Hi, here's the next one for the web shop: a small desk stand that holds a phone and turns by itself to keep a person's face in the picture. It's for teachers, coaches and anyone who films or calls alone and walks about. They want to keep the camera or call app they already use. "Couldn't connect it" is our top reason for returns, so no app of ours and no pairing.

It should take phones 7 to 11 mm thick, up to 165 x 78 mm and 250 g, upright or on their side. One hand puts the phone in and takes it out without lifting the stand. It turns at up to 60 degrees a second, all the way round and on again, and finds a face up to 3 m away. I want two hours away from a socket, 5 V charging over USB-C, and a standard 1/4-20 camera thread underneath. With the biggest phone upright it must not fall over on a surface that slopes 10 degrees.

We ship single units by post, so keep it under 120 mm across, 80 mm high and 220 g without the phone. It has to survive a 0.8 m drop in its box and be properly off in transit, even with things lying on top of it. We refurbish returns, so a technician must be able to open it with a screwdriver and change the battery. No screws in sight from the top or the sides, because that's what the product photos show. We plan 60,000 a year and I need the factory cost at 14 euros or less. How and where it's made is up to you.

---

**What the brief asks in numbers**

- Turning: a 250 g phone 165 mm long, on its side, has 0.25 × 0.165² / 12 = 0.00057 kg m². A 165 g head 107 mm across adds about 0.165 × 0.0535² / 2 = 0.00024. At 5 rad/s², which reaches 60 degrees a second in 0.2 s, that takes 4 mN m. Bearing drag adds an estimated 2, so the axis needs 6 mN m.
- Tipping: stand and upright phone weigh 4.3 N, with their common centre of gravity about 100 mm up.
- Drop: I assume 500 g inside the box. A 32 g cell then pushes with 0.032 × 9.81 × 500 = 157 N.
- Handling: 50 N on a phone pushed home, 20 N on the button and 20 N on a charging plug.

**1. The stand sees for itself**

The phone's camera could do the tracking, but only through an app and a radio link, which the brief rules out. So the stand has its own fixed-focus 2 megapixel camera with about 90 degrees of view, and a vision processor. At 3 m the picture is 6 m wide, and a 160 mm face covers about 43 of 1,600 pixels. The camera turns with the phone and closes the loop, so the axis needs no encoder.

A tilt axis would need a second motor and a taller head. I leave it out for cost, which puts a limit on near, standing faces.

**2. Everything electric rides in the head**

With battery and boards in a fixed base, the camera's wires would cross the joint. That means a slip ring or an end to the turning. Instead, the motor hangs shaft down in the head, and its shaft is held in the foot. The motor turns itself and everything round it, and no wire crosses. The price is that the USB socket turns too. While a lead is plugged in, the processor counts steps and stays within half a turn.

**3. A geared stepper, with no further stage**

A hobby servo stops at its end of travel, and a direct brushless motor needs an encoder. A 5 V 28BYJ-48 stepper with its own 64:1 train makes 4,096 half steps a turn, so 60 degrees a second is 683 half steps a second. By catalogue it gives 30 mN m up to 20 degrees a second; at 60 I estimate about 12, against the 6 needed. It starts slowly and is ramped up. A further 2:1 stage would ask for 1,366 half steps a second, so I add none.

The shaft is pressed between six crush lands in the foot's hub, 0.09 mm tight. A head turned by hand slips on the motor's friction clutch at 60 to 120 mN m, which protects the gears.

**4. A ball bearing for weight and tilt**

Under head and phone, a plain sliding ring 45 mm across would drag with 4.1 N × 0.3 × 22.5 mm = 28 mN m, more than the motor has at speed. A thin 6802 bearing (15 × 24 × 5 mm) carries the load, so the motor shaft is left with little but torque. Six crush lands on each moulded seat take up scatter. A steel washer holds the inner ring and a steel retainer the outer one. A ring rib on the foot, 0.45 mm below the bowl, limits rocking.

**5. A foot wide enough for the slope and for the screws**

The pad's radius is 50 mm. With the largest phone upright and leaning, the centre of gravity lies about 6 mm behind the axis. The stand tips at about 24 degrees, or backwards at a push of 4.3 × (50 − 6) / 226 = 0.8 N on the phone's top edge. A 30.6 mm pad would hold on the slope, up to about 13 degrees, but tip at a push of about 0.45 N. So a ribbed brim widens the foot to 103 mm, nearly as wide as the head. The foot's middle also covers the four case screws, which sit about 26.7 mm from the axis. They enter from below through wells in the bowl, so no screw shows.

**6. A slot that is set, not a clamp**

A sprung clamp that grips with more friction than the stand's 1.9 N weight lifts the stand along with the phone. A plain slot for 11 mm phones lets a 7 mm one flop by over 20 degrees in its 10 mm depth.

So the slot's rear wall leans back 5 degrees and the phone rests on it. In front, a thumb slides an acetal wedge 16 mm along two ramps of 1 in 4. The gap goes from 7.2 to 11.2 mm in clicks of 0.2 mm. It is set once for each phone, and the phone then drops in and lifts out freely. A tap that would tip the stand puts about 16 N on the wedge, of which 4 N pushes along the ramps. Friction at 0.15 on both faces holds 4.8 N, and the detent adds to that.

**7. A cell that stays put in the post**

One protected 18650 cell (3.7 V, 1,200 mAh) has a steel can, which a pouch cell lacks. It lies in a cradle in the bowl. The camera bracket's shelf bridges it and is screwed down on both sides. Under 157 N, the shelf and its two ribs see about 23 MPa; ABS yields near 40.

The power button's top lies 0.3 mm below the dome's flat top. With 0.3 mm of error in the stack it is flush at worst, so a flat lid can't press it. Standing 0.1 mm proud, it could come up to 0.4 mm, and a lid could press it through the switch's 0.25 mm. A finger still finds it, 0.1 mm above the dish round it. Held for three seconds, it makes an on/off controller cut the supply of processor and camera, and with it that of the coils.

**Making, at 60,000 a year**

- Shell, bowl, foot, lens insert, slot liner, button and camera bracket: injection-moulded ABS, mostly with 1.4 mm walls. At 40 s a shot, one cavity runs 670 hours a year.
- The shell needs one slide, for the lens window. The USB notch is open to the rim and needs none. The bowl's posts, seat and wells all draw vertically.
- The foot is moulded round a turned brass tripod nut.
- Slot wedge: moulded acetal, for its sliding faces and sprung finger. Two light pipes: moulded clear PC.
- Washer and retainer: stamped from 0.8 mm galvanised strip.
- Foot pad, light seal and cell pad: die-cut adhesive foam.
- Main, key and socket boards: 1.2 mm FR4.
- Bought: stepper, bearing, camera, flat flex, cell, connectors, switch and 23 thread-forming screws.

**Wiring**

Motor, cell and charging leads each end in a plug, and a flat flex serves the camera. No wire ties the shell to the bowl: a 2 × 3 pin header under the key board enters its socket as the shell goes down.

**Assembly**

1. Press the bearing into the bowl and screw on the retainer. Press the bowl over the hub and screw on the washer.
2. Press the motor's shaft into the hub and screw down its ears.
3. Fit the socket board, the cell, then the bracket with its camera.
4. Screw on the main board. Connect the flex, motor and charging lead, and the cell last.
5. Drop the wedge into the liner, put both into the shell and hot-stake the liner's studs. Add light pipes, button and key board.
6. Lower the shell, snap in the lens insert and drive four screws from below. Stick on the pad.

For service, one screw hole stays open in the foot's notch. The technician prises out the lens insert, turns each screw round to that hole, and lifts the shell.

**Check against the brief**

- Size, under 120 mm across and 80 mm high: met, 107 mm across and at most 71.5 mm high, with the button raised.
- Mass, under 220 g: met on paper. A piece-by-piece estimate gives about 191 g, of which the foot's brim and its wide pad make about 9 g. To be weighed.
- Phones of 7 to 11 mm, one-handed: met, after the slot is set once. The slot is open at both ends, so 165 × 78 mm fits upright and on its side. The phone may rock by an estimated 1 to 3 degrees. On its side, a phone whose keys lie outside the two 25 mm reliefs in the slot's floor may stand on a key; to be tested with common phones. If one does, the reliefs must be lengthened.
- 60 degrees a second with 250 g: 12 mN m against 6, to be tested.
- Endless turning: met on battery, missed while charging (it stays within half a turn). Question to the buyer: is that enough? If not, the USB socket must move to the foot, with a slip ring that adds cost.
- No app or pairing: met.
- Face up to 3 m away: missed close up, and to be tested at 3 m. With a level lens, a standing face is out of view nearer than about 1.1 m, and a seated one nearer than about 0.6 m. The lens must look upward at a fixed angle, to be worked out so that near standing and far seated faces stay in view from a desk, and level ones from a tripod.
- Two hours: 1.2 Ah × 3.7 V / 1.7 W = 2.6 h before losses and ageing. At the full 0.7 A of the cell's rail it would be only 1.2 / 0.7 = 1.7 h, so the mean draw has to be worked out; above 2.2 W the stand needs a larger cell. To be tested.
- 10 degree slope: met, about 24. But a push of about 0.8 N at the top of a large upright phone tips the stand backwards. Taps on a real screen have to show whether that is enough, and the wedge, which then sees about 16 N, has to be tested with them. If the stand tips, its foot must become wider or heavier.
- USB-C and 1/4-20: met, with a 5 V USB-C receptacle in the head and a 1/4-20 brass nut, 6.5 mm long, in the foot.
- Drop of 0.8 m: to be tested in the final box.
- Handling: not shown. The slot's floor, the key board and the socket board have yet to be calculated and tested under their 50, 20 and 20 N.
- Off in transit: to be tested. Under a flat lid it holds: the button lies 0.3 mm down, and 0.3 mm of error in the stack leaves it 0.3 − 0.3 = 0 mm proud. A soft lid can still sag on to it, so the test needs a loaded one.
- Opened with a screwdriver, no screws in sight: met. To change the cell, the main board and the camera bracket have to come off first.
- 14 euros: not costed. The stock stepper, single axis, missing encoder and slip ring, and ABS mouldings serve it.

The model that follows still has the level lens. I won't release it until the lens is changed, the tests listed above are passed, the cost is worked out and within 14 euros, and the buyer has answered on turning while charging.

design.py (build123d, millimetres) builds the pieces and their assembly, and ends with product, the parts list, where each made piece names the folder of its shop programs. Its other words: bodies: what moves as one, the first standing still; joins: how the copies of a body hold; joints: a tree, each at 0 in the pose drawn; holds_by: the pair that keeps a setting, or hand, or load; flexible: thin and springy; stops: copies that meet at the end of a range; followers: pushed along until they touch; cables: drawn only; order: each copy with the way it comes from, and how far; show: about six seconds of the product at work; set: formed after fitting; prop: only held or worked on; in_place: wound, tied or threaded where it sits; limbs: a latch, tab or flap that bends as part of its piece; carries: the load of its use; yearly: how many are made in a year; spec: the ratings, loads, sizes and flows of such a product; drives: what moves each axis; tools: tool points with their payload. Part 1 of 2:

FILE: design.py
"""Face-tracking phone stand: a round head that turns itself on a fixed foot."""
import functools
import math

from build123d import *


# ---- Mouldings
WALL = 1.4
RIB = 1  # at its free edge
DRAFT, ROOT_R = 0.7, 0.5  # of ribs and bosses
BOSS_D, PILOT_D, CLEAR_D = 4.4, 1.75, 2.4  # for 2.2 mm thread-forming screws
SCREW_D, SCREW_L = 2.2, 8  # two diameters of full thread engage

# ---- Outside of the head
RIM_R, RIM_Z = 53.5, 14.5
SHOULDER_R, SHOULDER_Z = 50.5, 57.5
TOP_Z, FLAT_R, DOME_R, DOME_ANGLE = 71.5, 28, 28, 40
BELLY_Z, BELLY_FLAT_R, BELLY_R, BELLY_ANGLE = 4.7, 33, 28, 35
RIM_BAND, RIM_BLEND_R = 1, 2.5
TAPER = (RIM_R - SHOULDER_R) / (SHOULDER_Z - RIM_Z)
LIP_H, LIP_PLAY, LIP_R = 2, 0.15, 50.7

# ---- Phone slot and its liner
SLOT_Z, SLOT_W, SLOT_LEAN, SLOT_EDGE_R = 61, 13, 5, 0.4
SLOT_END_X, SLOT_END_R, SLOT_END_ANGLE = 48.8, 2.5, 35
LEAN = math.tan(math.radians(SLOT_LEAN))
LINER_L, LINER_T, LINER_PLAY, LINER_END_R = 79, 1, 0.1, 0.7
STAND_Z = 61.5  # the phone stands here
LINER_Z = SLOT_Z - LINER_T
RELIEF_X, RELIEF_Y, RELIEF = 25.5, 2, (25, 5)  # room under the phone's side keys
STUDS, STUD_D, STUD_PLAY, STUD_HEAD = [(x, RELIEF_Y) for x in (-32, 0, 32)], 2.2, 0.2, (4.2, 1)

# ---- Wedge that sets the slot to the phone's thickness
GAP_MIN, GAP_MAX, RAMP = 7.2, 11.2, 1 / 4  # for phones of 7 to 11 mm
WEDGE_TRAVEL = (GAP_MAX - GAP_MIN) / RAMP
WEDGE_L, WEDGE_T, WEDGE_PLAY, WEDGE_LEAD_IN = 38, 1.5, 0.2, 0.7
RUNNER_W, RUNNER_PLAY, SHOE_W, TOE, WEDGE_ENTRY = 2, 0.05, 2.6, 0.8, 6
RAMP_L, RAMP_XS = WEDGE_TRAVEL + RUNNER_W, (-18.8, 0.8)
WEDGE_X = (sum(RAMP_XS) + RUNNER_W) / 2
THUMB_L, THUMB_PITCH, THUMB_GROOVES = 9, 2, 4
CLICK, CLICK_DEPTH, NOSE_X, NOSE_PRELOAD, FINGER_L, FINGER_H = 0.8, 0.35, -2, 0.07, 9.5, 1.8  # each click widens the slot by 0.2 mm

# ---- Lens insert
LENS_Z, MOUTH_Y, MOUTH_D, MOUTH_R, DISH_ANGLE = 40, -50.5, 13.7, 0.7, 16
OVAL_W, OVAL_H, OVAL_PLAY = 26, 34, 0.1
REBATE, LEDGE_W, FRAME_T, FRAME_W = 1, 1.2, 2, 31
COLLAR_D, COLLAR_Y = 18, -48
HOOK_W, HOOK_T, HOOK_BARB, HOOK_Y, HOOK_PLAY = 5, 0.9, 0.7, -43.2, 0.2
HOOK_X, HOOK_HEEL_Y, HOOK_CREST_Y = OVAL_W / 2 - LEDGE_W - OVAL_PLAY, HOOK_Y - 0.2, HOOK_Y + 0.3

# ---- Button and lamps
KEY_Y, BUTTON_D, BUTTON_PLAY, KEY_DISH_D, KEY_DISH = -25, 6.6, 0.2, 14.5, 0.5
LAMP_X, PIPE_D, LAMP_SINK_D = 11.5, 2.4, 4.2
BUTTON_SEAT_Z, PIPE_SEAT_Z, PIPE_SKIRT_D, PIPE_SKIRT_BORE = 68.5, 69.2, 5, 3
KEY_TRAVEL, KEY_PLAY = 0.25, 0.3  # the play outlasts the stack of boss, switch and button
SWITCH_W, SWITCH_H, PLUNGER_D = 5.2, 1.5, 2  # Alps SKQG

# ---- Foot
SOLE_R, SOLE_Z, FOOT_R = 51.5, 0.5, 34
BRIM_Z, BRIM_RIB_Z, BRIM_RIBS = 4.5, 3.8, 12  # the ribs stay clear of the head when it rocks
NOTCH_W, NOTCH_Z, NOTCH_TURN, NOTCH_DRAFT = 8.6, 3.7, 35, 12
PAD_R, PAD_T, PAD_GAP = 50, 1, 10
FOOT_Z, FOOT_WALL, RING_R, RING_GAP = 6.2, 1.3, 22.5, 0.45
RECESS_R, RECESS_Z = 34.6, 7
GATE_FLAT = 0.3  # sinks the gate's scar below the foot's round edge
FLOOR_Z = RECESS_Z + WALL
NUT_D, NUT_L, NUT_Z, NUT_GROOVE_D = 9, 6.5, 0.6, 8
NUT_CHAMFER, NUT_GROOVE = 0.4, (2.5, 4)
TRIPOD_D, TRIPOD_PITCH = 6.35, 1.27  # 1/4-20 UNC, ISO 1222

# ---- Pan joint
BEARING_BORE, BEARING_D, BEARING_W, BEARING_Z = 15, 24, 5, 11  # 6802
INNER_RING_D, OUTER_RING_BORE = 17.9, 18.3
LANDS, LAND_W, LAND_H, CRUSH, LAND_LEAD_IN = 6, 2.4, 0.25, 0.09, 0.6  # crush lands take up the scatter of the moulded seats
HUB_D, HUB_RIBS, HUB_RIB_W = BEARING_BORE - 2 * LAND_H, 12, 1.5
BEARING_TOP = BEARING_Z + BEARING_W
SEAT_TOP = BEARING_TOP - 0.1  # both seats end short, so that washer and retainer bear on the rings
INNER_SHOULDER_D, OUTER_SHOULDER_D = 17.4, 21.6
PLATE_T, HUB_SCREW_X, WASHER_SLOT = 0.8, 5, (4.2, 5.8)
RETAINER_D, RETAINER_PCR, RETAINER_LOBE_R = 27.5, 15.5, 3.5
RETAINER_SCREWS = [(RETAINER_PCR * math.cos(a), RETAINER_PCR * math.sin(a)) for a in map(math.radians, (90, 210, 330))]
HUB_SCREWS = [(-HUB_SCREW_X, 0), (HUB_SCREW_X, 0)]
PILOT_FLOOR_Z = 8.2

# ---- Geared stepper 28BYJ-48
MOTOR_Z, CAN_D, CAN_H, CAN_Y = 21.2, 28, 19, 8
EAR_X, EAR_W, EAR_T, EAR_HOLE = 17.5, 7, 0.8, 4.2
SHAFT_D, SHAFT_L, FLATS, FLATS_L = 5, 10, 3, 6
SHAFT_LAND_W, SHAFT_LAND_Y = 1, 1.2
LEAD_CAP_W, LEAD_CAP_Y = 14.6, 25
MOTOR_SCREW_D, MOTOR_SCREW_L, MOTOR_POST_D, MOTOR_PILOT_D = 2.9, 9.5, 5.8, 2.3
MOTOR_SCREWS = [(-EAR_X, CAN_Y), (EAR_X, CAN_Y)]

# ---- Screw wells that draw bowl and shell together
FRONT_WELL, REAR_WELL = (24, -11.8), (20, 17.5)
WELLS = [(side * x, y) for x, y in (FRONT_WELL, REAR_WELL) for side in (-1, 1)]
WELL_D, WELL_BORE, WELL_Z, ACCESS_D = 7.8, 5.6, 57, 5.8
# Each well ends in a collar that takes the shell's boss; the rear ones guide the shell 2 mm before the key board's pins meet their socket
COLLARS, COLLAR_PLAY = [(WELLS[:2], 1.2), (WELLS[2:], 6.6)], 0.2
SERVICE_R = (math.hypot(*FRONT_WELL) + math.hypot(*REAR_WELL)) / 2

# ---- Cell, a protected 18650
CELL_D, CELL_L, CELL_Y, CELL_Z, CELL_PLAY = 18.5, 68, -26, 19, 0.5
CRADLE_X, CRADLE_D = 17, 19
FOAM_T, FOAM_SQUEEZE, CELL_PAD = 2, 0.6, (32, 8)

# ---- Camera and its bracket; the bracket's origin is on the lens axis, in the plate's back
BARREL_D, BARREL_Y, BARREL_MOUTH_D, BARREL_BORE = 13.1, -50, 12, 10.4
LENS_D, LENS_Y, GLASS_D = 10, -47, 3.4
BRACKET_Y, BRACKET_W, BRACKET_Z, HOOD_D = -39.5, 38, 18, 20
SEAL_T, SEAL_SQUEEZE = 3, 1
HOOD_Y = COLLAR_Y + SEAL_T - SEAL_SQUEEZE
CAMERA_Y, CAMERA_BOARD, CAMERA_SCREW_X = -33, (27, 17, 1), 11
BRACKET_SCREWS = [(-12.5, -44.3), (12.5, -44.3)]
SHELF_Z = CELL_Z + CELL_D / 2 + FOAM_T - FOAM_SQUEEZE
SHELF_W, SHELF_T, SHELF_END_Y, GUSSET_X, SHELF_SCREW_Y = 36, 1.2, -11, 15.2, -13.6
SHELF_SCREWS = [(-GUSSET_X, SHELF_SCREW_Y), (GUSSET_X, SHELF_SCREW_Y)]
SHELF_MID_Z = SHELF_Z + SHELF_T / 2 + (SHELF_END_Y - CELL_Y) * math.tan(math.radians(DRAFT))
SHELF_SEAT_T = SHELF_T + 2 * (SHELF_END_Y - SHELF_SCREW_Y) * math.tan(math.radians(DRAFT))
SHELF_POST_Z = SHELF_MID_Z - SHELF_SEAT_T / 2
FLEX_W, FLEX_T, FLEX_R, FLEX_Y, FLEX_GRIP = 12.5, 0.3, 2.5, CAMERA_Y + 2, 0.04

# ---- Boards
BOARD_T = 1.2
MAIN_Z, MAIN_X, MAIN_FRONT, MAIN_REAR, MAIN_NOTCH_R = 43, 32, -22, 33, 4.6
MAIN_TOP = MAIN_Z + BOARD_T
MAIN_SCREWS, MAIN_POST_D = [(-28, 6), (28, 6)], 6
TALL_POSTS = [(MAIN_SCREWS, MAIN_POST_D, MAIN_Z), (SHELF_SCREWS, BOSS_D, SHELF_POST_Z)]
KEY_BOARD_Z, KEY_BOARD, KEY_BOARD_Y = 61.3, (43, 15), -23
KEY_TOP = KEY_BOARD_Z + BOARD_T
KEY_SCREWS = [(-17.5, KEY_Y), (17.5, KEY_Y)]
USB_BOARD_Z, USB_BOARD_X, USB_BOARD_BACK, USB_BOARD_NOSE = 17, 14, 35, (4.7, 51.8)
USB_TOP = USB_BOARD_Z + BOARD_T
USB_SCREWS = [(-10, 41.5), (10, 41.5)]
USB_W, USB_H, USB_L, USB_Y, USB_PLAY = 8.94, 3.2, 6.8, 49.6, 0.25  # USB Type-C receptacle
USB_WALL = 1  # the mouth is flush with the wall, so that a plug goes fully home
USB_LEGS = [(x, y) for x in (-4.32, 4.32) for y in (-0.8, 3)]

# JST headers: pitch, length past the end pins, front, back, height, mated height, hole
PH, XH = (2, 1.95, -2.8, 1.7, 6, 8, 0.75), (2.5, 2.45, -3.4, 2.35, 7, 9.8, 0.95)
# Sockets: series, ways, middle of the pin row, turn
MOTOR_PORT = (XH, 5, (-1, 29), 0)
CHARGE_PORT = (PH, 2, (10.8, 29.5), 0)
CELL_PORT = (PH, 3, (27.5, -2), 90)
USB_BOARD_PORT = (PH, 2, (0, 39.5), 0)
# Pin header and socket strip, 2 x 3 at 0.1 inch, between key board and main board
STACK_AT, STACK_PITCH, STACK_PIN, STACK_HOLE = (-14, -18.3), 2.54, 0.64, 1
STACK_SOCKET_H, STACK_BODY_H, STACK_PIN_L, STACK_TAIL, STACK_GRIP = 8.5, 2.5, 10, 2.5, 0.04
STACK_PINS = [(column * STACK_PITCH, row * STACK_PITCH / 2) for column in (-1, 0, 1) for row in (-1, 1)]
FLEX_PORT_Y, FLEX_SLOT_Z = -16.5, 1
FLEX_END_Z, FLEX_ARCH_Z = MAIN_TOP + FLEX_SLOT_Z, LENS_Z + 11.2

# ---- Phone, with its origin under the middle of its lower long edge
PHONE_L, PHONE_W, PHONE_T, PHONE_CORNER = 138.3, 67.1, 7.1, 10
PHONE_EYE, PHONE_MIC, PHONE_FLASH = (59, 57), (59, 49.2), (59, 44.3)
EYE_D, FLASH_D, EYE_RISE, SCREEN_T = 7.8, 4, 0.9, 0.6
BACK_EDGE_R, SCREEN_EDGE_R = 3.4, 2.6
COS_LEAN = math.cos(math.radians(SLOT_LEAN))
PHONE_Z = STAND_Z + SCREEN_EDGE_R * (1 - COS_LEAN) + (PHONE_T / 2 - SCREEN_EDGE_R) * LEAN * COS_LEAN
PHONE_AT = (0.5, SLOT_W / 2 + (PHONE_Z - SLOT_Z) * LEAN - PHONE_T / 2 / COS_LEAN, PHONE_Z)

UP = (Align.CENTER, Align.CENTER, Align.MIN)
DOWN = (Align.CENTER, Align.CENTER, Align.MAX)


def slope(angle):
    return math.tan(math.radians(angle))


def wall_r(z):
    """Outer radius of the side wall at height z."""
    return RIM_R - (z - RIM_Z) * TAPER


def facing_front(y, z=0.0):
    """The plane at y that looks toward the front, with its origin at height z."""
    return Plane((0, y, z), x_dir=(1, 0, 0), z_dir=(0, -1, 0))


def turned(points, axis=Axis.Z):
    """The solid of revolution of an outline (r, z) about Z, or (r, y) about Y."""
    with BuildPart() as body:
        with BuildSketch(Plane.XZ if axis == Axis.Z else Plane.XY):
            with BuildLine():
                Polyline(*points, close=True)
            make_face()
        revolve(axis=axis)
    return body.part


def post(d, root, tip):
    """A drafted boss or core pin on the Z axis, d across at its tip."""
    return turned([(0, root), (d / 2 + abs(tip - root) * slope(DRAFT), root), (d / 2, tip), (0, tip)])


def boss(d, floor, tip):
    """A post with a radius where it leaves the wall at floor."""
    way = math.copysign(1, tip - floor)
    r, sunk = d / 2 + abs(tip - floor) * slope(DRAFT), floor - way * WALL / 3
    with BuildPart() as body:
        with BuildSketch(Plane.XZ) as outline:
            with BuildLine():
                Polyline((0, sunk), (r + 1, sunk), (r + 1, floor - way * 0.05), (r, floor - way * 0.05), (d / 2, tip), (0, tip), close=True)
            make_face()
            fillet(outline.vertices().sort_by_distance((r, floor, 0))[0], ROOT_R)
        revolve(axis=Axis.Z)
    return body.part


def pilot(d, mouth, floor):
    """The cored hole of a thread-forming screw, with its lead-in."""
    lead = math.copysign(0.4, floor - mouth)
    return turned([(0, mouth), (d / 2 + 0.3, mouth), (d / 2, mouth + lead), (d / 2 - abs(floor - mouth) * slope(DRAFT), floor), (0, floor)])


def rib(length, width, root, tip):
    """A drafted rib on the Z axis, length x width at its tip."""
    grow = 2 * abs(tip - root) * slope(DRAFT)
    with BuildPart() as body:
        with BuildSketch(Plane((0, 0, root), x_dir=(1, 0, 0), z_dir=(0, 0, tip - root))):
            Rectangle(length + grow, width + grow)
        extrude(amount=abs(tip - root), taper=DRAFT)
    return body.part


@functools.cache
def dome(inset=0.0):
    """The head above its widest line, inset below the skin."""
    a, r = math.radians(DOME_ANGLE), DOME_R - inset
    knee = (FLAT_R + r * math.sin(a), TOP_Z - DOME_R + r * math.cos(a))
    crease_z = SHOULDER_Z - inset * slope(8)
    shoulder = (wall_r(crease_z) - inset, crease_z)
    with BuildPart() as body:
        with BuildSketch(Plane.XZ):
            with BuildLine():
                Polyline(shoulder, (RIM_R - inset, RIM_Z), (0, RIM_Z), (0, TOP_Z - inset), (FLAT_R, TOP_Z - inset))
                TangentArc((FLAT_R, TOP_Z - inset), knee, tangent=(1, 0))
                TangentArc(knee, shoulder, tangent=(math.cos(a), -math.sin(a)))
            make_face()
        revolve(axis=Axis.Z)
    return body.part


@functools.cache
def belly(inset=0.0):
    """The head below its widest line, with the recess for the foot, inset below the skin."""
    a, r = math.radians(BELLY_ANGLE), BELLY_R - inset
    knee = (BELLY_FLAT_R + r * math.sin(a), BELLY_Z + BELLY_R - r * math.cos(a))
    rim, band = (RIM_R - inset, RIM_Z), (RIM_R - inset - RIM_BAND * slope(2), RIM_Z - RIM_BAND + inset * slope(15))
    edge = (RECESS_R + inset, BELLY_Z + BELLY_R - math.sqrt(r**2 - (RECESS_R + inset - BELLY_FLAT_R) ** 2))
    with BuildPart() as body:
        with BuildSketch(Plane.XZ) as outline:
            with BuildLine():
                Polyline(band, rim, (0, RIM_Z), (0, RECESS_Z + inset), (edge[0] - 0.1, RECESS_Z + inset), edge)
                RadiusArc(edge, knee, -r)
                TangentArc(knee, band, tangent=(math.cos(a), math.sin(a)))
            make_face()
            fillet(outline.vertices().sort_by_distance((*band, 0))[0], RIM_BLEND_R - inset)
        revolve(axis=Axis.Z)
    return body.part


def side_wall(inset):
    """The side wall's cone, inset below the skin and carried on past rim and dome."""
    return turned([(0, 0), (wall_r(0) - inset, 0), (wall_r(TOP_Z + 10) - inset, TOP_Z + 10), (0, TOP_Z + 10)])


def channel(wider=0.0, deeper=0.0, length=2 * RIM_R + 10):
    """The phone slot, wider by so much a side."""
    floor, top = SLOT_Z - deeper, TOP_Z + 2
    half = [SLOT_W / 2 + wider + (z - SLOT_Z) * LEAN for z in (floor, top)]
    with BuildPart() as body:
        with BuildSketch(Plane.YZ):
            Polygon((-half[0], floor), (half[0], floor), (half[1], top), (-half[1], top), align=None)
        extrude(amount=length / 2, both=True)
    return body.part


def ramp_y(along, z):
    """A ramp's face at height z, so far along from where it leaves the slot's front wall."""
    return -SLOT_W / 2 - (z - SLOT_Z) * LEAN - along * RAMP


def wedge_y(z):
    """The wedge's face at height z, in its narrowest setting; it is parallel to the slot's rear wall."""
    return SLOT_W / 2 + (z - SLOT_Z) * LEAN - GAP_MIN / COS_LEAN


def bay(wider, floor, start=0.0):
    """The room in front of a ramp that leaves the slot's wall at x = 0, wider by so much."""
    with BuildPart() as body:
        for z in (floor, TOP_Z + 2):
            end = RAMP_L + wider + (z - STAND_Z) * slope(DRAFT)
            with BuildSketch(Plane.XY.offset(z)):
                Polygon((start - 0.5, 0), (start - 0.5, ramp_y(start - 0.5, z) - wider), (end, ramp_y(end, z) - wider), (end, 0), align=None)
        loft(ruled=True)
    return body.part


@functools.cache
def trough(wider, floor, length):
    """The slot with the bays of both ramps, wider by so much a side."""
    with BuildPart() as body:
        add(channel(wider, SLOT_Z - floor, length))
        with Locations(*[(x, 0) for x in RAMP_XS]):
            add(bay(wider, floor))
    return body.part


def track(start, end, front, rear, low, high):
    """A strip along a ramp's foot, from so far in front of it to so far behind it."""
    with BuildPart() as body:
        with BuildSketch(Plane.XY.offset(low)):
            Polygon(*[(x, ramp_y(x, STAND_Z) + dy) for x, dy in ((start, rear), (start, -front), (end, -front), (end, rear))], align=None)
        extrude(amount=high - low)
    return body.part


def oval(inset=0.0):
    """The lens insert's outline as a bar through the front wall."""
    with BuildPart() as body:
        with BuildSketch(facing_front(-42, LENS_Z)):
            SlotOverall(OVAL_H - 2 * inset, OVAL_W - 2 * inset, rotation=90)
        extrude(amount=40)
    return body.part


def dish(deeper=0.0):
    """The shallow cone round the lens mouth."""
    y, reach = MOUTH_Y + deeper, 16
    rim = y - reach * slope(DISH_ANGLE)
    cone = turned([(0, y), (MOUTH_D / 2, y), (MOUTH_D / 2 + reach, rim), (MOUTH_D / 2 + reach, rim - 3), (0, rim - 3)], Axis.Y)
    return Pos(0, 0, LENS_Z) * cone


@functools.cache
def shell_room():
    """The room inside the shell, under the slot and behind the thickened window frame."""
    with BuildPart() as frame:
        add(rib(FRAME_W, 16, TOP_Z, RIM_Z + 5.5).moved(Pos(0, -50)))
        add(side_wall(FRAME_T), mode=Mode.SUBTRACT)
    with BuildPart() as room:
        add(dome(WALL))
        add(channel(WALL, WALL), mode=Mode.SUBTRACT)
        add(trough(LINER_T + LINER_PLAY + WALL, LINER_Z - WALL, LINER_L + 2 * (LINER_PLAY + WALL)), mode=Mode.SUBTRACT)
        add(frame.part, mode=Mode.SUBTRACT)
    return room.part


def make_shell():
    with BuildPart() as inside:
        # Bosses for the case screws and the key board
        for places, tip in ((WELLS, WELL_Z), (KEY_SCREWS, KEY_TOP)):
            with Locations(*places):
                add(boss(BOSS_D, TOP_Z - WALL, tip))
        with Locations(*[(x - math.copysign(0.6, x), y + 2) for x, y in WELLS[:2]]):
            add(rib(BOSS_D, 3, TOP_Z, LINER_Z - WALL + 0.2))
        # Pad under the button's dish, and seats for the button and the light pipes
        with Locations((0, KEY_Y)):
            add(post(KEY_DISH_D - 2, TOP_Z, TOP_Z - WALL - KEY_DISH))
            add(post(BUTTON_D + 2.6, TOP_Z, BUTTON_SEAT_Z))
        with Locations((-LAMP_X, KEY_Y), (LAMP_X, KEY_Y)):
            add(post(PIPE_SKIRT_D, TOP_Z, PIPE_SEAT_Z))
        # Ribs beside the window, which the lens insert hooks on
        with Locations(*[(side * (HOOK_X + HOOK_PLAY + 0.05 + HOOK_T / 2), HOOK_Y - HOOK_PLAY - 5) for side in (-1, 1)]):
            add(rib(HOOK_T, 10, TOP_Z, LENS_Z - HOOK_W / 2 - 1))
        add(dome(WALL / 2), mode=Mode.INTERSECT)
        add(trough(LINER_T + WALL / 2, LINER_Z - WALL / 2, LINER_L), mode=Mode.SUBTRACT)
    with BuildPart() as shell:
        add(dome())
        add(channel(), mode=Mode.SUBTRACT)
        fillet([e for e in shell.edges(Select.LAST) if e.center().Z > SLOT_Z + 0.1], SLOT_EDGE_R)
        # The slot's floor rolls off into the dome at both ends
        with BuildPart(mode=Mode.SUBTRACT):
            with BuildSketch(Plane.XZ) as corner:
                foot_r = SLOT_END_X + 3 * slope(SLOT_END_ANGLE)
                Polygon((FLAT_R, SLOT_Z), (SLOT_END_X, SLOT_Z), (foot_r, SLOT_Z - 3), (RIM_R, SLOT_Z - 3), (RIM_R, SLOT_Z + 1), (FLAT_R, SLOT_Z + 1), align=None)
                fillet(corner.vertices().sort_by_distance((SLOT_END_X, SLOT_Z, 0))[0], SLOT_END_R)
            revolve(axis=Axis.Z)
            add(channel(0, 4), mode=Mode.INTERSECT)
        add(trough(LINER_T + LINER_PLAY, LINER_Z, LINER_L + 2 * LINER_PLAY), mode=Mode.SUBTRACT)
        # Stops that stand in the liner's tracks and keep the wedge from leaving them
        with Locations(*[(x, 0) for x in RAMP_XS]):
            add(track(-WALL, 0, -WEDGE_PLAY, SHOE_W - WEDGE_PLAY, LINER_Z - 0.1, STAND_Z - WEDGE_PLAY))
        add(shell_room(), mode=Mode.SUBTRACT)
        add(inside.part)
        # Lens window with its rebate
        with BuildPart(mode=Mode.SUBTRACT):
            add(oval())
            add(side_wall(REBATE), mode=Mode.SUBTRACT)
        add(oval(LEDGE_W), mode=Mode.SUBTRACT)
        # Button in its dish, and two countersunk lamp holes
        dish_r = (KEY_DISH_D**2 / 4 + KEY_DISH**2) / (2 * KEY_DISH)
        with BuildSketch(Plane.XZ.offset(-KEY_Y)):
            with BuildLine():
                RadiusArc((0, TOP_Z - KEY_DISH), (KEY_DISH_D / 2, TOP_Z), -dish_r)
                Polyline((KEY_DISH_D / 2, TOP_Z), (KEY_DISH_D / 2, TOP_Z + 1), (0, TOP_Z + 1), (0, TOP_Z - KEY_DISH))
            make_face()
        revolve(axis=Axis((0, KEY_Y, 0), (0, 0, 1)), mode=Mode.SUBTRACT)
        with Locations((0, KEY_Y, TOP_Z)):
            Hole(BUTTON_D / 2 + BUTTON_PLAY, 5)
        with Locations((-LAMP_X, KEY_Y, TOP_Z), (LAMP_X, KEY_Y, TOP_Z)):
            CounterSinkHole(PIPE_D / 2, LAMP_SINK_D / 2, 5, 140)
        # Holes for the liner's studs and for the screws
        with Locations(*[(x, y, LINER_Z) for x, y in STUDS]):
            CounterSinkHole((STUD_D + STUD_PLAY) / 2, (STUD_D + STUD_PLAY) / 2 + 0.3, WALL + 1, 90)
        for places, tip in ((WELLS, WELL_Z), (KEY_SCREWS, KEY_TOP)):
            with Locations(*places):
                add(pilot(PILOT_D, tip, TOP_Z - WALL - 0.1), mode=Mode.SUBTRACT)
        # Notch for the USB socket and the bowl's tongue, which clocks the shell
        add(usb_notch(), mode=Mode.SUBTRACT)
        # Relief for the nose of the socket board
        with BuildPart(mode=Mode.SUBTRACT):
            with Locations((0, RIM_R - 2)):
                add(rib(USB_W + 6, 6, RIM_Z - 1, USB_TOP + 0.5))
            add(side_wall(USB_WALL), mode=Mode.INTERSECT)
    return shell.part


def usb_notch():
    top = USB_TOP + USB_H + USB_PLAY
    with BuildPart() as notch:
        with BuildSketch(facing_front(RIM_R + 1, RIM_Z)) as outline:
            Trapezoid(USB_W + 2 * USB_PLAY + 0.25, top - RIM_Z, 89, align=(Align.CENTER, Align.MIN))
            fillet(outline.vertices().group_by(Axis.Y)[-1], USB_H / 2)
        extrude(amount=5)
    return notch.part


def make_bowl():
    seat_r, bore_r = (BEARING_D - CRUSH) / 2, BEARING_D / 2 + LAND_H
    tube_r, ledge = bore_r + WALL, WELL_D / 2 + 1
    with BuildPart() as inside:
        # Screw wells, each with a ledge for the main board
        for places, collar in COLLARS:
            with Locations(*places):
                add(boss(WELL_D, FLOOR_Z, WELL_Z + collar))
        with Locations(*[(x, y + ledge) for x, y in WELLS[:2]]):
            add(rib(RIB, 2.8, 0, MAIN_Z))
        with Locations(*[(x - math.copysign(ledge, x), y) for x, y in WELLS[2:]]):
            add(rib(2.8, RIB, 0, MAIN_Z))
        # Posts for the main board, motor, bearing retainer, bracket and socket board
        with Locations(*MAIN_SCREWS):
            add(boss(MAIN_POST_D, FLOOR_Z, MAIN_Z))
        with Locations(*MOTOR_SCREWS):
            add(boss(MOTOR_POST_D, FLOOR_Z, MOTOR_Z))
        for places, top in ((RETAINER_SCREWS, SEAT_TOP), (BRACKET_SCREWS, BRACKET_Z), (SHELF_SCREWS, SHELF_POST_Z), (USB_SCREWS, USB_BOARD_Z)):
            with Locations(*places):
                add(post(BOSS_D, 0, top))
        # Webs from the bearing's tube to the retainer bosses and the motor posts
        with PolarLocations(tube_r + 0.6, 3, 90):
            add(rib(2, 3, 0, SEAT_TOP))
        for x, y in MOTOR_SCREWS:
            with PolarLocations(tube_r + 1.6, 1, math.degrees(math.atan2(y, x))):
                add(rib(4, RIB, 0, BEARING_TOP - 2))
        # Cell cradle, which runs on as the bracket's guides, and the cell's buttressed end stops
        for side in (-1, 1):
            with Locations((side * CRADLE_X, CELL_Y)):
                add(rib(RIB, CELL_D + 5, 0, CELL_Z))
            with Locations((side * CRADLE_X, BRACKET_Y - WALL / 2)):
                add(rib(RIB, 8, 0, BRACKET_Z + 7))
            with Locations((side * (CELL_L / 2 + CELL_PLAY + RIB / 2), CELL_Y)):
                add(rib(RIB, 8, 0, CELL_Z + 3.5))
            with Locations((side * (CELL_L / 2 + CELL_PLAY + 3), CELL_Y)):
                add(rib(5, RIB, 0, CELL_Z + 2))
        with Locations((0, CELL_Y, CELL_Z + (CRADLE_D - CELL_D) / 2)):
            Cylinder(CRADLE_D / 2, 2 * CRADLE_X + 3, rotation=(0, 90, 0), mode=Mode.SUBTRACT)
        with Locations(*[(side * CRADLE_X, BRACKET_Y - WALL / 2) for side in (-1, 1)]):
            add(rib(3, WALL + 0.2, BRACKET_Z + 8, BRACKET_Z), mode=Mode.SUBTRACT)
        # Webs and stops that take the push of the USB plug
        for x, y in USB_SCREWS:
            with Locations((x, (y + USB_BOARD_BACK) / 2 - 2)):
                add(rib(RIB, y - USB_BOARD_BACK + 1, 0, USB_BOARD_Z - 0.3))
            with Locations((x, USB_BOARD_BACK - 1.6)):
                add(rib(RIB + 0.4, 3, 0, USB_TOP + 0.5))
        with BuildPart(mode=Mode.INTERSECT):
            add(belly(WALL / 2))
            with Locations((0, 0, RIM_Z)):
                Cylinder(LIP_R, TOP_Z, align=UP)
    with BuildPart() as tongue:
        with Locations((0, RIM_R - 2)):
            add(rib(USB_W + 0.3, 6, RIM_Z, USB_TOP - USB_PLAY))
        add(side_wall(0), mode=Mode.INTERSECT)
        add(side_wall(USB_WALL), mode=Mode.SUBTRACT)
    with BuildPart() as bowl:
        add(belly())
        add(belly(WALL), mode=Mode.SUBTRACT)
        # Locating lip with its lead-in
        lip = [wall_r(z) - WALL - LIP_PLAY for z in (RIM_Z, RIM_Z + LIP_H - 0.5)]
        add(turned([(LIP_R - 0.1, RIM_Z - 3.6), (lip[0] + 0.3, RIM_Z - 1.6), (lip[0] + 0.3, RIM_Z), (lip[0], RIM_Z), (lip[1], RIM_Z + LIP_H - 0.5),
                    (lip[1] - 0.3, RIM_Z + LIP_H), (LIP_R, RIM_Z + LIP_H)]))
        # In a gap of the lip, a tongue closes the shell's notch under the USB socket
        with Locations((0, RIM_R - 2)):
            add(rib(USB_W + 3, 6, RIM_Z + LIP_H + 1, RIM_Z), mode=Mode.SUBTRACT)
        add(tongue.part)
        add(inside.part)
        # Drafted seat with a shoulder; the 6802 bearing grips on its straight lands
        add(boss(2 * tube_r, FLOOR_Z, SEAT_TOP))
        add(turned([(0, 0), (bore_r + 0.2, 0), (bore_r, BEARING_Z - WALL), (OUTER_SHOULDER_D / 2, BEARING_Z - WALL), (OUTER_SHOULDER_D / 2, BEARING_Z),
                    (bore_r - 0.08, BEARING_Z), (bore_r, BEARING_TOP), (0, BEARING_TOP)]), mode=Mode.SUBTRACT)
        with BuildPart():
            with PolarLocations(seat_r, LANDS):
                add(rib(1.6, LAND_W, BEARING_Z - 0.5, SEAT_TOP))
            add(turned([(0, 0), (seat_r, 0), (seat_r, SEAT_TOP - LAND_LEAD_IN), (bore_r + 0.1, SEAT_TOP), (0, SEAT_TOP)]), mode=Mode.SUBTRACT)
        # Collars with their lead-in
        for places, collar in COLLARS:
            r, top = (BOSS_D + COLLAR_PLAY) / 2, WELL_Z + collar
            mouth = r + collar * slope(DRAFT)
            with Locations(*places):
                add(turned([(0, WELL_Z), (r, WELL_Z), (mouth, top - 0.7), (mouth + 0.7, top), (0, top)]), mode=Mode.SUBTRACT)
        # Wells and tall posts are cored from below, under the foot
        with Locations(*WELLS):
            add(post(WELL_BORE, 0, WELL_Z - WALL), mode=Mode.SUBTRACT)
            Cylinder(CLEAR_D / 2, WELL_Z, align=UP, mode=Mode.SUBTRACT)
        for places, d, top in TALL_POSTS:
            with Locations(*places):
                add(post(d - 2 * RIB, 0, top - SCREW_L - WALL), mode=Mode.SUBTRACT)
                add(pilot(PILOT_D, top, top - SCREW_L), mode=Mode.SUBTRACT)
        with Locations(*MOTOR_SCREWS):
            add(pilot(MOTOR_PILOT_D, MOTOR_Z, FLOOR_Z), mode=Mode.SUBTRACT)
        for places, top, floor in ((RETAINER_SCREWS, SEAT_TOP, PILOT_FLOOR_Z), (BRACKET_SCREWS, BRACKET_Z, FLOOR_Z + 1.1), (USB_SCREWS, USB_BOARD_Z, PILOT_FLOOR_Z)):
            with Locations(*places):
                add(pilot(PILOT_D, top, floor), mode=Mode.SUBTRACT)
    return bowl.part


def notch(bigger=0.0):
    """The pocket in the sole, from the hub out to the tray's wall; its bigger outside runs on into that wall."""
    start = BEARING_BORE / 2 - 0.3 - bigger
    length = FOOT_R if bigger else FOOT_R - FOOT_WALL - start
    with BuildPart() as body:
        with BuildSketch(Plane.XY.offset(SOLE_Z).rotated((0, 0, NOTCH_TURN))):
            with Locations((0, -start - length / 2)):
                Rectangle(NOTCH_W + 2 * bigger * (1 + slope(NOTCH_DRAFT)), length)
        extrude(amount=NOTCH_Z + bigger - SOLE_Z, taper=NOTCH_DRAFT)
        fillet(body.edges().group_by(Axis.Z)[-1], 0.7 + bigger)
    return body.part


@functools.cache
def foot_dish(inset=0.0):
    """The foot's round tray, which runs in the bowl's recess, inset below the skin; both sides of its wall draw upward."""
    low, r = PAD_T + inset, FOOT_R - inset
    draft = (FOOT_Z - low) * slope(DRAFT) * (-1 if inset else 1)
    return turned([(0, low), (r + draft, low), (r, FOOT_Z), (0, FOOT_Z)])


def nut_blank():
    """The outside of the tripod nut: two knurled bands with a groove between them; its mouth is at z = 0."""
    r, c, (low, high) = NUT_D / 2, NUT_CHAMFER, NUT_GROOVE
    return turned([(0, 0), (r - c, 0), (r, c), (r, low), (NUT_GROOVE_D / 2, low), (NUT_GROOVE_D / 2, high), (r, high), (r, NUT_L - c), (r - c, NUT_L), (0, NUT_L)])


def shaft_outline(bigger, z):
    """The section of the motor's shaft at its flats, bigger by so much across."""
    with BuildSketch(Plane.XY.offset(z)) as outline:
        Circle((SHAFT_D + bigger) / 2)
        Rectangle(FLATS + bigger, 2 * SHAFT_D, mode=Mode.INTERSECT)
    return outline.sketch


def make_foot():
    seat_r, land_top = (BEARING_BORE + CRUSH) / 2, SEAT_TOP - LAND_LEAD_IN
    with BuildPart() as socket:
        extrude(shaft_outline(2 * LAND_H, SEAT_TOP), amount=SEAT_TOP - PILOT_FLOOR_Z, dir=(0, 0, -1), taper=DRAFT)
        with Locations((0, -SHAFT_LAND_Y), (0, SHAFT_LAND_Y)):
            add(rib(2 * SHAFT_D, SHAFT_LAND_W, 0, SEAT_TOP + 1), mode=Mode.SUBTRACT)
        add(rib(SHAFT_LAND_W, 2 * SHAFT_D, 0, SEAT_TOP + 1), mode=Mode.SUBTRACT)
        extrude(shaft_outline(-CRUSH, land_top), amount=land_top - PILOT_FLOOR_Z, dir=(0, 0, -1))
        loft([shaft_outline(-CRUSH, land_top), shaft_outline(2 * LAND_H + 0.3, SEAT_TOP)], ruled=True)
    with BuildPart() as inside:
        add(notch(FOOT_WALL))
        with PolarLocations((FOOT_R + seat_r) / 2 - 0.5, 5, NOTCH_TURN - 30, 300):
            add(rib(FOOT_R - seat_r, RIB, 0, FOOT_Z - 1))
        add(foot_dish(FOOT_WALL / 2), mode=Mode.INTERSECT)
    with BuildPart() as foot:
        add(foot_dish())
        add(foot_dish(FOOT_WALL), mode=Mode.SUBTRACT)
        # Ribbed brim with a raised edge, which keeps the stand from tipping when the screen is tapped
        brim_top, edge_r = PAD_T + FOOT_WALL, SOLE_R - FOOT_WALL
        add(turned([(FOOT_R - 0.5, PAD_T), (PAD_R + 0.15, PAD_T), (PAD_R + 0.2, SOLE_Z), (SOLE_R, SOLE_Z), (SOLE_R + 0.1, BRIM_Z),
                    (edge_r + 0.1, BRIM_Z), (edge_r, brim_top), (FOOT_R - 0.5, brim_top)]))
        with PolarLocations((FOOT_R + edge_r) / 2, BRIM_RIBS):
            add(rib(edge_r - FOOT_R + 1, RIB, PAD_T + 0.5, BRIM_RIB_Z))
        add(inside.part)
        # Ring rib that limits rocking
        add(turned([(RING_R - 0.6, PAD_T + 1), (RING_R + 0.6, PAD_T + 1), (RING_R + RIB / 2, RECESS_Z - RING_GAP), (RING_R - RIB / 2, RECESS_Z - RING_GAP)]))
        # Drafted hub; the 6802 bearing grips on its straight lands and stands on a ring of ribs
        add(boss(HUB_D, PAD_T + FOOT_WALL, SEAT_TOP))
        with PolarLocations(INNER_SHOULDER_D / 2 - 1, HUB_RIBS, NOTCH_TURN - 30):
            add(rib(2, HUB_RIB_W, PAD_T + 1, BEARING_Z))
        with BuildPart():
            with PolarLocations(HUB_D / 2, LANDS, NOTCH_TURN - 30):
                add(rib(1.6, HUB_RIB_W - 0.3, BEARING_Z - 0.5, SEAT_TOP))
            add(turned([(0, 0), (seat_r, 0), (seat_r, land_top), (HUB_D / 2 - 0.1, SEAT_TOP), (0, SEAT_TOP)]), mode=Mode.INTERSECT)
        add(notch(), mode=Mode.SUBTRACT)
        with Locations((0, SOLE_R - GATE_FLAT)):
            Box(FOOT_R, 2, FOOT_Z, align=(Align.CENTER, Align.MIN, Align.MIN), mode=Mode.SUBTRACT)
        # Socket in which the motor's shaft is pressed between six crush lands, four of them on its flats
        add(socket.part, mode=Mode.SUBTRACT)
        # Screw holes and two cored pockets
        with Locations(*HUB_SCREWS):
            add(pilot(PILOT_D, SEAT_TOP, PILOT_FLOOR_Z), mode=Mode.SUBTRACT)
        with BuildSketch(Plane.XY.offset(SEAT_TOP)) as pockets:
            Circle(HUB_D / 2 - 1.2)
            Circle(SHAFT_D / 2 + LAND_H + RIB, mode=Mode.SUBTRACT)
            with Locations(*HUB_SCREWS):
                Circle(BOSS_D / 2 + 0.2, mode=Mode.SUBTRACT)
            fillet(pockets.vertices(), ROOT_R)
        extrude(amount=SEAT_TOP - PILOT_FLOOR_Z, dir=(0, 0, -1), taper=2 * DRAFT, mode=Mode.SUBTRACT)
        # The hub is moulded round the tripod nut
        with Locations((0, 0, NUT_Z)):
            add(nut_blank(), mode=Mode.SUBTRACT)
        # Driver holes under the pad; each case screw also turns past the open one in the notch
        with Locations(*WELLS):
            Cylinder(ACCESS_D / 2, FOOT_Z, align=UP, mode=Mode.SUBTRACT)
        with PolarLocations(SERVICE_R, 1, NOTCH_TURN - 90):
            Cylinder(ACCESS_D / 2, FOOT_Z, align=UP, mode=Mode.SUBTRACT)
    return foot.part


def make_foot_pad():
    with BuildPart() as pad:
        with BuildSketch() as outline:
            Circle(PAD_R)
            Circle(BEARING_BORE / 2, mode=Mode.SUBTRACT)
            Rectangle(PAD_GAP, FOOT_R, align=(Align.CENTER, Align.MAX), mode=Mode.SUBTRACT)
            fillet([v for v in outline.vertices() if v.Y < -1], 1)
        extrude(amount=PAD_T)
    return pad.part


def make_tripod_nut():
    with BuildPart() as nut:
        add(nut_blank())
        with Locations(Plane.XY.rotated((180, 0, 0))):
            CounterSinkHole(TRIPOD_D / 2, TRIPOD_D / 2 + 0.2, NUT_L + 1, 90)  # 1/4-20 UNC
    return nut.part


def make_hub_washer():
    with BuildPart() as washer:
        with BuildSketch():
            Circle(INNER_SHOULDER_D / 2)
            RectangleRounded(*WASHER_SLOT, 1, mode=Mode.SUBTRACT)
            with Locations(*HUB_SCREWS):
                Circle(CLEAR_D / 2, mode=Mode.SUBTRACT)
        extrude(amount=PLATE_T)
    return washer.part


def make_bearing_retainer():
    with BuildPart() as plate:
        with BuildSketch() as outline:
            Circle(RETAINER_D / 2)
            with PolarLocations(RETAINER_PCR / 2, 3, 90):
                SlotCenterToCenter(RETAINER_PCR, 2 * RETAINER_LOBE_R)
            fillet([v for v in outline.vertices() if abs(math.hypot(v.X, v.Y) - RETAINER_D / 2) < 0.01 and abs(v.Y) > 0.01], 2)
            Circle(OUTER_SHOULDER_D / 2, mode=Mode.SUBTRACT)
            with Locations(*RETAINER_SCREWS):
                Circle(CLEAR_D / 2, mode=Mode.SUBTRACT)
        extrude(amount=PLATE_T)
    return plate.part


def make_lens_insert():
    with BuildPart() as plug:
        add(oval(LEDGE_W + OVAL_PLAY))
        with BuildPart(mode=Mode.SUBTRACT):
            add(side_wall(WALL))
            add(dish(WALL - 0.2), mode=Mode.SUBTRACT)
    with BuildPart() as insert:
        add(oval(OVAL_PLAY))
        add(side_wall(REBATE), mode=Mode.SUBTRACT)
        add(plug.part)
        with BuildSketch(facing_front(COLLAR_Y, LENS_Z)):
            Circle(COLLAR_D / 2)
        extrude(amount=3, taper=-DRAFT)
        # Two arms that snap behind the shell's ribs; their barbs slope, so that the insert pulls out before the shell is lifted
        inner, tip, root = HOOK_X - HOOK_T, HOOK_CREST_Y + 1.7, -RIM_R
        arm = [(inner - 0.2, root), (inner, tip), (HOOK_X - 0.1, tip), (HOOK_X + HOOK_BARB, HOOK_CREST_Y + 0.3), (HOOK_X + HOOK_BARB, HOOK_CREST_Y),
               (HOOK_X, HOOK_HEEL_Y), (HOOK_X, root)]
        for side in (-1, 1):
            with BuildPart():
                with BuildSketch(Plane.XY.offset(LENS_Z)):
                    with BuildLine():
                        Polyline(*[(side * x, y) for x, y in arm], close=True)
                    make_face()
                extrude(amount=HOOK_W, both=True)
                add(Location((0, 0, LENS_Z), (-90, 0, 0)) * rib(2 * OVAL_W, HOOK_W, root, tip + 1), mode=Mode.INTERSECT)
        add(side_wall(0), mode=Mode.INTERSECT)
        add(dish(), mode=Mode.SUBTRACT)
        # Bore over the barrel, rounded at the mouth and with a lead-in behind
        r = MOUTH_D / 2
        add(Pos(0, 0, LENS_Z) * turned([(0, MOUTH_Y - 1), (r, MOUTH_Y - 1), (r, COLLAR_Y - 0.5), (r + 0.4, COLLAR_Y), (0, COLLAR_Y)], Axis.Y), mode=Mode.SUBTRACT)
        fillet([e for e in insert.edges().filter_by(GeomType.CIRCLE) if abs(e.radius - r) < 0.01 and abs(e.arc_center.Y - MOUTH_Y) < 0.01], MOUTH_R)
    return insert.part


def make_camera_bracket():
    """Its barrel points along -Y."""
    low, shelf = BRACKET_Z - LENS_Z, SHELF_MID_Z - LENS_Z
    nose, step, stand = BARREL_Y - BRACKET_Y, HOOD_Y - BRACKET_Y, CAMERA_Y - BRACKET_Y
    shelf_l, gusset_l = SHELF_END_Y - BRACKET_Y, SHELF_SCREW_Y - SCREW_D - 0.3 - BRACKET_Y
    back, front = Rot(-90, 0, 0), Rot(90, 0, 0)  # Z of a post or rib to +Y and to -Y
    with BuildPart() as bracket:
        # Plate
        with BuildSketch(facing_front(0)) as plate:
            with Locations((0, low)):
                Rectangle(BRACKET_W, HOOD_D / 2 + 1.5 - low, align=(Align.CENTER, Align.MIN))
            fillet(plate.vertices(), 1.5)
        extrude(amount=WALL)
        # Hood that squeezes the light seal, and the barrel in front of it
        add(turned([(0, -WALL), (HOOD_D / 2 + 0.1, -WALL), (HOOD_D / 2, step), (BARREL_D / 2, step), (BARREL_D / 2 - 0.05, nose + 0.3), (BARREL_D / 2 - 0.25, nose), (0, nose)], Axis.Y))
        # Foot, shelf that bridges the cell and is screwed down behind it, two gussets along the shelf, and the camera's bosses
        with Locations((0, 0, low + WALL / 2)):
            add(front * rib(2 * BRACKET_SCREWS[1][0] + 6, WALL - 0.15, 0.5, 8))
        with Locations((0, 0, shelf)):
            add(back * rib(SHELF_W, SHELF_T, -0.5, shelf_l))
        for side in (-1, 1):
            with BuildPart():
                with BuildSketch(Plane.YZ.offset(side * GUSSET_X)):
                    Polygon((-0.5, low + 1), (3.5, low + 4), (3.5, shelf), (gusset_l, shelf), (gusset_l, shelf + 4.5), (-0.5, 2), align=None)
                extrude(amount=1, both=True)
                with Locations((side * GUSSET_X, 0)):
                    add(back * rib(RIB, -2 * low, -1, gusset_l + 0.5), mode=Mode.INTERSECT)
            with Locations((side * CAMERA_SCREW_X, 0)):
                add(back * post(BOSS_D, -0.5, stand))
                add(back * pilot(PILOT_D, stand, -WALL), mode=Mode.SUBTRACT)
        add(turned([(0, 0), (HOOD_D / 2 - 1.3, 0), (HOOD_D / 2 - 1.4, step + 1.3), (BARREL_BORE / 2 + 0.1, step + 1.3), (BARREL_BORE / 2, nose + 2),
                    (BARREL_MOUTH_D / 2, nose), (0, nose)], Axis.Y), mode=Mode.SUBTRACT)
        # Open slots for the screws
        with BuildSketch(Plane.XY.offset(low - 1)):
            for x, y in BRACKET_SCREWS:
                with Locations((x, y - BRACKET_Y)):
                    Circle(CLEAR_D / 2)
                    Trapezoid(CLEAR_D + 10 * slope(2), 5, 88, align=(Align.CENTER, Align.MAX))
        extrude(amount=WALL + 2, mode=Mode.SUBTRACT)
        with BuildSketch(Plane.XY.offset(shelf)):
            for x, y in SHELF_SCREWS:
                with Locations((x, y - BRACKET_Y)):
                    Circle(CLEAR_D / 2)
                    Trapezoid(CLEAR_D + 10 * slope(2), 5, 88, rotation=180, align=(Align.CENTER, Align.MAX))
        extrude(amount=SHELF_T, both=True, mode=Mode.SUBTRACT)
    return bracket.part


def make_light_seal():
    with BuildPart() as seal:
        with BuildSketch():
            Circle(HOOD_D / 2)
            Circle(MOUTH_D / 2, mode=Mode.SUBTRACT)
        extrude(amount=SEAL_T)
    return seal.part


def make_cell_pad():
    with BuildPart() as pad:
        with BuildSketch():
            RectangleRounded(*CELL_PAD, 1)
        extrude(amount=FOAM_T)
    return pad.part


def click_groove(length):
    """A groove of the detent along Y, with its mouth at z = 0."""
    with BuildPart() as body:
        with BuildSketch(Plane.XZ):
            Polygon((0, -CLICK_DEPTH), (CLICK_DEPTH, 0), (CLICK_DEPTH, 0.5), (-CLICK_DEPTH, 0.5), (-CLICK_DEPTH, 0), align=None)
        extrude(amount=length / 2, both=True)
    return body.part


def shoe_tracks():
    """The tracks run on under the ramps, and the wedge's shoes drop in before the ramps begin."""
    start, low = -WEDGE_ENTRY - WEDGE_PLAY, LINER_Z - 1
    window = Pos(RAMP_XS[0], 0) * track(start, 0, 3 * LINER_T, 0, low, STAND_Z)
    return [window, *[Pos(x, 0) * track(start, RAMP_L, LINER_T + 0.1, SHOE_W + WEDGE_PLAY, low, STAND_Z) for x in RAMP_XS]]

def liner_body():
    """The slot liner with its studs as far as the underside of the shell."""
    with BuildPart() as liner:
        add(trough(LINER_T, LINER_Z, LINER_L))
        add(dome(), mode=Mode.INTERSECT)
        add(rib(LINER_L - 0.3, 2 * RIM_R, LINER_Z, TOP_Z), mode=Mode.INTERSECT)
        fillet([e for e in liner.edges() if abs(e.center().X) > LINER_L / 2 - 0.15 and e.center().Z > TOP_Z - 4], LINER_END_R)
        add(trough(0, STAND_Z, 2 * RIM_R), mode=Mode.SUBTRACT)
        # Lead-in along the rear wall, and reliefs for the phone's side keys
        lip = SLOT_W / 2 + (TOP_Z - SLOT_Z) * LEAN
        with BuildSketch(Plane.YZ):
            Polygon((lip - 0.4, TOP_Z - 1.2), (lip + 0.8, TOP_Z + 1.2), (lip - 0.4, TOP_Z + 1.2), align=None)
        extrude(amount=LINER_L, both=True, mode=Mode.SUBTRACT)
        with BuildSketch(Plane.XY.offset(SLOT_Z)):
            with Locations((-RELIEF_X, RELIEF_Y), (RELIEF_X, RELIEF_Y)):
                RectangleRounded(*RELIEF, 1)
        extrude(amount=1, mode=Mode.SUBTRACT)
        # Tracks and detent grooves for the wedge
        add(shoe_tracks(), mode=Mode.SUBTRACT)
        with Locations(*[(NOSE_X + k * CLICK, wedge_y(STAND_Z) - WEDGE_T / 2 - k * CLICK * RAMP, STAND_Z) for k in range(round(WEDGE_TRAVEL / CLICK) + 1)]):
            add(click_groove(WEDGE_T + 0.8), mode=Mode.SUBTRACT)
        # Studs through the slot's floor
        with Locations(*[(x, y, LINER_Z) for x, y in STUDS]):
            add(post(STUD_D, 0, -WALL))
    return liner.part


def make_slot_liner():
    (d, h), under = STUD_HEAD, LINER_Z - WALL
    with BuildPart() as liner:
        add(liner_body())
        # The studs are hot-staked inside the shell
        with Locations(*STUDS):
            add(turned([(0, under), (d / 2, under), (d / 2, under - h / 2), (d / 2 - h / 2, under - h), (0, under - h)]))
    return liner.part


def make_slot_wedge():
    """A thumb slides it along the liner's ramps until the phone just drops in. It doesn't squeeze, so the phone lifts out freely;
    it backs the phone from heel to mouth, and the 14 degree ramps and the detent keep it there when the screen is tapped."""
    low, top, sole = STAND_Z + WEDGE_PLAY, TOP_Z - 0.1, LINER_Z + WEDGE_PLAY
    front, root, tip = Rot(90, 0, 0), -wedge_y(top) + WEDGE_T - 0.3, SLOT_W / 2 + 2  # Z of a rib to -Y
    with BuildPart() as runner:
        with Locations((RUNNER_W / 2, 0, (sole + top) / 2)):
            add(front * rib(RUNNER_W - 0.1, top - sole - 0.2, root, tip))
        with Locations((RUNNER_W - THUMB_L / 2 - 0.3, 0, top - WALL / 2 - 0.1)):
            add(front * rib(THUMB_L, WALL, root, tip))
        with Locations(*[(RUNNER_W - (k + 0.8) * THUMB_PITCH, -tip / 2 - root, top - 0.05) for k in range(THUMB_GROOVES)]):
            add(Rot(1, 0, 0) * click_groove(tip), mode=Mode.SUBTRACT)
        with BuildPart(mode=Mode.INTERSECT):
            add(bay(-RUNNER_PLAY, low, -THUMB_L))
            add(track(-1, RUNNER_W + 1, -RUNNER_PLAY, SHOE_W, LINER_Z, low))
            add(track(-1, RUNNER_W + 1, TOE, RUNNER_PLAY, LINER_Z, STAND_Z))
        # The runner ends in the plate
        with BuildSketch(Plane.YZ):
            Polygon((wedge_y(low) - 0.5, low - 0.5), (1, low - 0.5), (1, TOP_Z), (wedge_y(TOP_Z) - 0.5, TOP_Z), align=None)
        extrude(amount=WEDGE_L, both=True, mode=Mode.SUBTRACT)
    with BuildPart() as wedge:
        with BuildSketch(Plane.YZ.offset(WEDGE_X)):
            knee = top - WEDGE_LEAD_IN
            Polygon((wedge_y(low) - WEDGE_T, low), (wedge_y(low), low), (wedge_y(knee), knee), (wedge_y(top) - 0.5, top), (wedge_y(top) - WEDGE_T, top), align=None)
        extrude(amount=WEDGE_L / 2, both=True)
        with Locations(*[(x, 0) for x in RAMP_XS]):
            add(runner.part)
        # Detent: a finger is slit from the plate's lower edge, and its nose presses into the liner's grooves
        with BuildSketch(Plane.XZ):
            with Locations((NOSE_X + 1.3 - FINGER_L / 2 - 0.4, low + FINGER_H + 0.5)):
                SlotOverall(FINGER_L + 1.8, 1)
            with Locations((NOSE_X + 1.3, low + FINGER_H + 0.5)):
                Rectangle(1, FINGER_H + 1, align=(Align.CENTER, Align.MAX))
        extrude(amount=SLOT_W, both=True, mode=Mode.SUBTRACT)
        with BuildSketch(facing_front(wedge_y(low))):
            half = CLICK_DEPTH + WEDGE_PLAY + NOSE_PRELOAD
            Polygon((NOSE_X - half, low), (NOSE_X - 0.08, low - half + 0.08), (NOSE_X + 0.08, low - half + 0.08), (NOSE_X + half, low), align=None)
        extrude(amount=WEDGE_T)
    return wedge.part


def make_power_button():
    """It stands on the switch; its origin is in the top of the flange that keeps it in the shell.
    Raised by all its play, it is flush with the dome, so that a flat lid can't press it."""
    flange_z = BUTTON_SEAT_Z - KEY_PLAY
    r, top, stem = BUTTON_D / 2, TOP_Z - KEY_PLAY - flange_z, KEY_TOP + SWITCH_H - flange_z
    with BuildPart() as button:
        add(turned([(0, top - 0.3), (r - 1, top), (r - 0.05, top), (r, 0), (r + 1, 0), (r + 1, -RIB), (r - 0.9, -RIB), (r - 1, top - WALL),
                    (1.1, top - WALL), (PLUNGER_D / 2, stem), (0, stem)]))
        fillet(button.edges().filter_by(GeomType.CIRCLE).group_by(Axis.Z)[-1].sort_by(SortBy.RADIUS)[-1], 0.4)
    return button.part


def make_light_pipe():
    """Its skirt stands on the key board round the lamp; its origin is in the shoulder that keeps it in the shell."""
    shoulder_z = PIPE_SEAT_Z - KEY_PLAY
    r, top, low = PIPE_D / 2 - 0.1, TOP_Z - KEY_PLAY - shoulder_z, KEY_TOP - shoulder_z
    with BuildPart() as pipe:
        add(turned([(0, top), (r - 0.3, top), (r, top - 0.3), (r, 0), (0, 0)]))
        add(post(PIPE_SKIRT_D, 0, low))
        add(post(PIPE_SKIRT_BORE, low, -WALL), mode=Mode.SUBTRACT)
    return pipe.part


def pin_places(port):
    """Where the pins of a socket stand, from pin 1 on."""
    series, ways, (x, y), turn = port
    steps = [(k - (ways - 1) / 2) * series[0] for k in range(ways)]
    return [(x + s * math.cos(math.radians(turn)), y + s * math.sin(math.radians(turn))) for s in steps]


def board(outline, screws, ports=(), stack=False):
    with BuildPart() as plate:
        extrude(outline, amount=BOARD_T)
        with Locations(*screws):
            Hole(CLEAR_D / 2)
        for port in ports:
            with Locations(*pin_places(port)):
                Hole(port[0][-1] / 2)
        if stack:
            with Locations(STACK_AT), Locations(*STACK_PINS):
                Hole(STACK_HOLE / 2)
    return plate.part


def make_main_board():
    with BuildSketch() as outline:
        with Locations((0, MAIN_FRONT)):
            Rectangle(2 * MAIN_X, MAIN_REAR - MAIN_FRONT, align=(Align.CENTER, Align.MIN))
        for x, y in WELLS:
            with Locations((x + math.copysign(20 - MAIN_NOTCH_R, x), y + math.copysign(20 - MAIN_NOTCH_R, y))):
                RectangleRounded(40, 40, MAIN_NOTCH_R, mode=Mode.SUBTRACT)
        fillet([v for v in outline.vertices() if abs(v.X) > MAIN_X - 0.1 or not MAIN_FRONT + 0.1 < v.Y < MAIN_REAR - 0.1], 1.5)
    return board(outline.sketch, MAIN_SCREWS, (MOTOR_PORT, CHARGE_PORT, CELL_PORT), stack=True)


def make_key_board():
    with BuildSketch() as outline:
        with Locations((0, KEY_BOARD_Y)):
            RectangleRounded(*KEY_BOARD, 2)
    return board(outline.sketch, KEY_SCREWS, stack=True)


def make_socket_board():
    x, y = USB_BOARD_NOSE
    half = [(USB_BOARD_X, USB_BOARD_BACK), (USB_BOARD_X, y - 4.3), (x, y)]
    with BuildSketch() as outline:
        Polygon(*half, *[(-u, v) for u, v in half[::-1]], align=None)
        fillet(outline.vertices(), 1)
    with BuildPart() as plate:
        add(board(outline.sketch, USB_SCREWS, (USB_BOARD_PORT,)))
        with BuildSketch(Plane.XY):
            with Locations(*[(u, USB_Y - v) for u, v in USB_LEGS]):
                SlotOverall(1.2, 0.6, rotation=90)
        extrude(amount=BOARD_T, mode=Mode.SUBTRACT)
    return plate.part


# ---- Bought parts


def make_stepper_case():
    """The mounting face is at z = 0, the shaft on the Z axis."""
    with BuildPart() as case:
        with Locations((0, CAN_Y)):
            Cylinder(CAN_D / 2, CAN_H, align=UP)
        fillet(case.edges().sort_by(Axis.Z)[-1], 1)
        with BuildSketch():
            with Locations((0, CAN_Y)):
                SlotCenterToCenter(2 * EAR_X, EAR_W)
            with Locations(*MOTOR_SCREWS):
                Circle(EAR_HOLE / 2, mode=Mode.SUBTRACT)
        extrude(amount=EAR_T)
        with Locations((0, LEAD_CAP_Y - 4, 1)):
            Box(LEAD_CAP_W, 8, CAN_H - 2.5, align=UP)
        Cylinder(4.5, 1.5, align=DOWN)
        Cylinder(SHAFT_D / 2 + 0.05, 8, mode=Mode.SUBTRACT)
    return case.part


def make_stepper_output():
    with BuildPart() as shaft:
        with Locations((0, 0, -SHAFT_L)):
            Cylinder(SHAFT_D / 2, SHAFT_L + 3.9, align=UP)
        chamfer(shaft.edges().sort_by(Axis.Z)[0], 0.3)
        with Locations((-FLATS / 2 - 1, 0, -SHAFT_L), (FLATS / 2 + 1, 0, -SHAFT_L)):
            Box(2, SHAFT_D, FLATS_L, align=UP, mode=Mode.SUBTRACT)
    return shaft.part


def make_bearing_inner_ring():
    with BuildPart() as ring:
        Cylinder(INNER_RING_D / 2, BEARING_W, align=UP)
        Hole(BEARING_BORE / 2)
    return ring.part


def make_bearing_outer_ring():
    with BuildPart() as ring:
        Cylinder(BEARING_D / 2, BEARING_W, align=UP)
        chamfer(ring.edges().filter_by(GeomType.CIRCLE), 0.3)
        Hole(OUTER_RING_BORE / 2)
    return ring.part


def tapping_screw(d, length):
    head_r, head_h = 0.95 * d, 0.83 * d
    with BuildPart() as screw:
        add(turned([(0, -length), (0.09 * d, -length), (d / 2, 0.8 * d - length), (d / 2, 0), (head_r, 0), (head_r, 0.58 * head_h), (0.64 * d, head_h), (0, head_h)]))
        with BuildSketch(Plane.XY.offset(head_h)):
            Rectangle(d, d / 4.5)
            Rectangle(d / 4.5, d)
        extrude(amount=-head_h / 2, mode=Mode.SUBTRACT)
    return screw.part


def make_screw():
    return tapping_screw(SCREW_D, SCREW_L)


def make_motor_screw():
    return tapping_screw(MOTOR_SCREW_D, MOTOR_SCREW_L)


def make_cell():
    with BuildPart() as cell:
        Cylinder(CELL_D / 2, CELL_L, rotation=(0, 90, 0))
        fillet(cell.edges().filter_by(GeomType.CIRCLE), 0.8)
    return cell.part
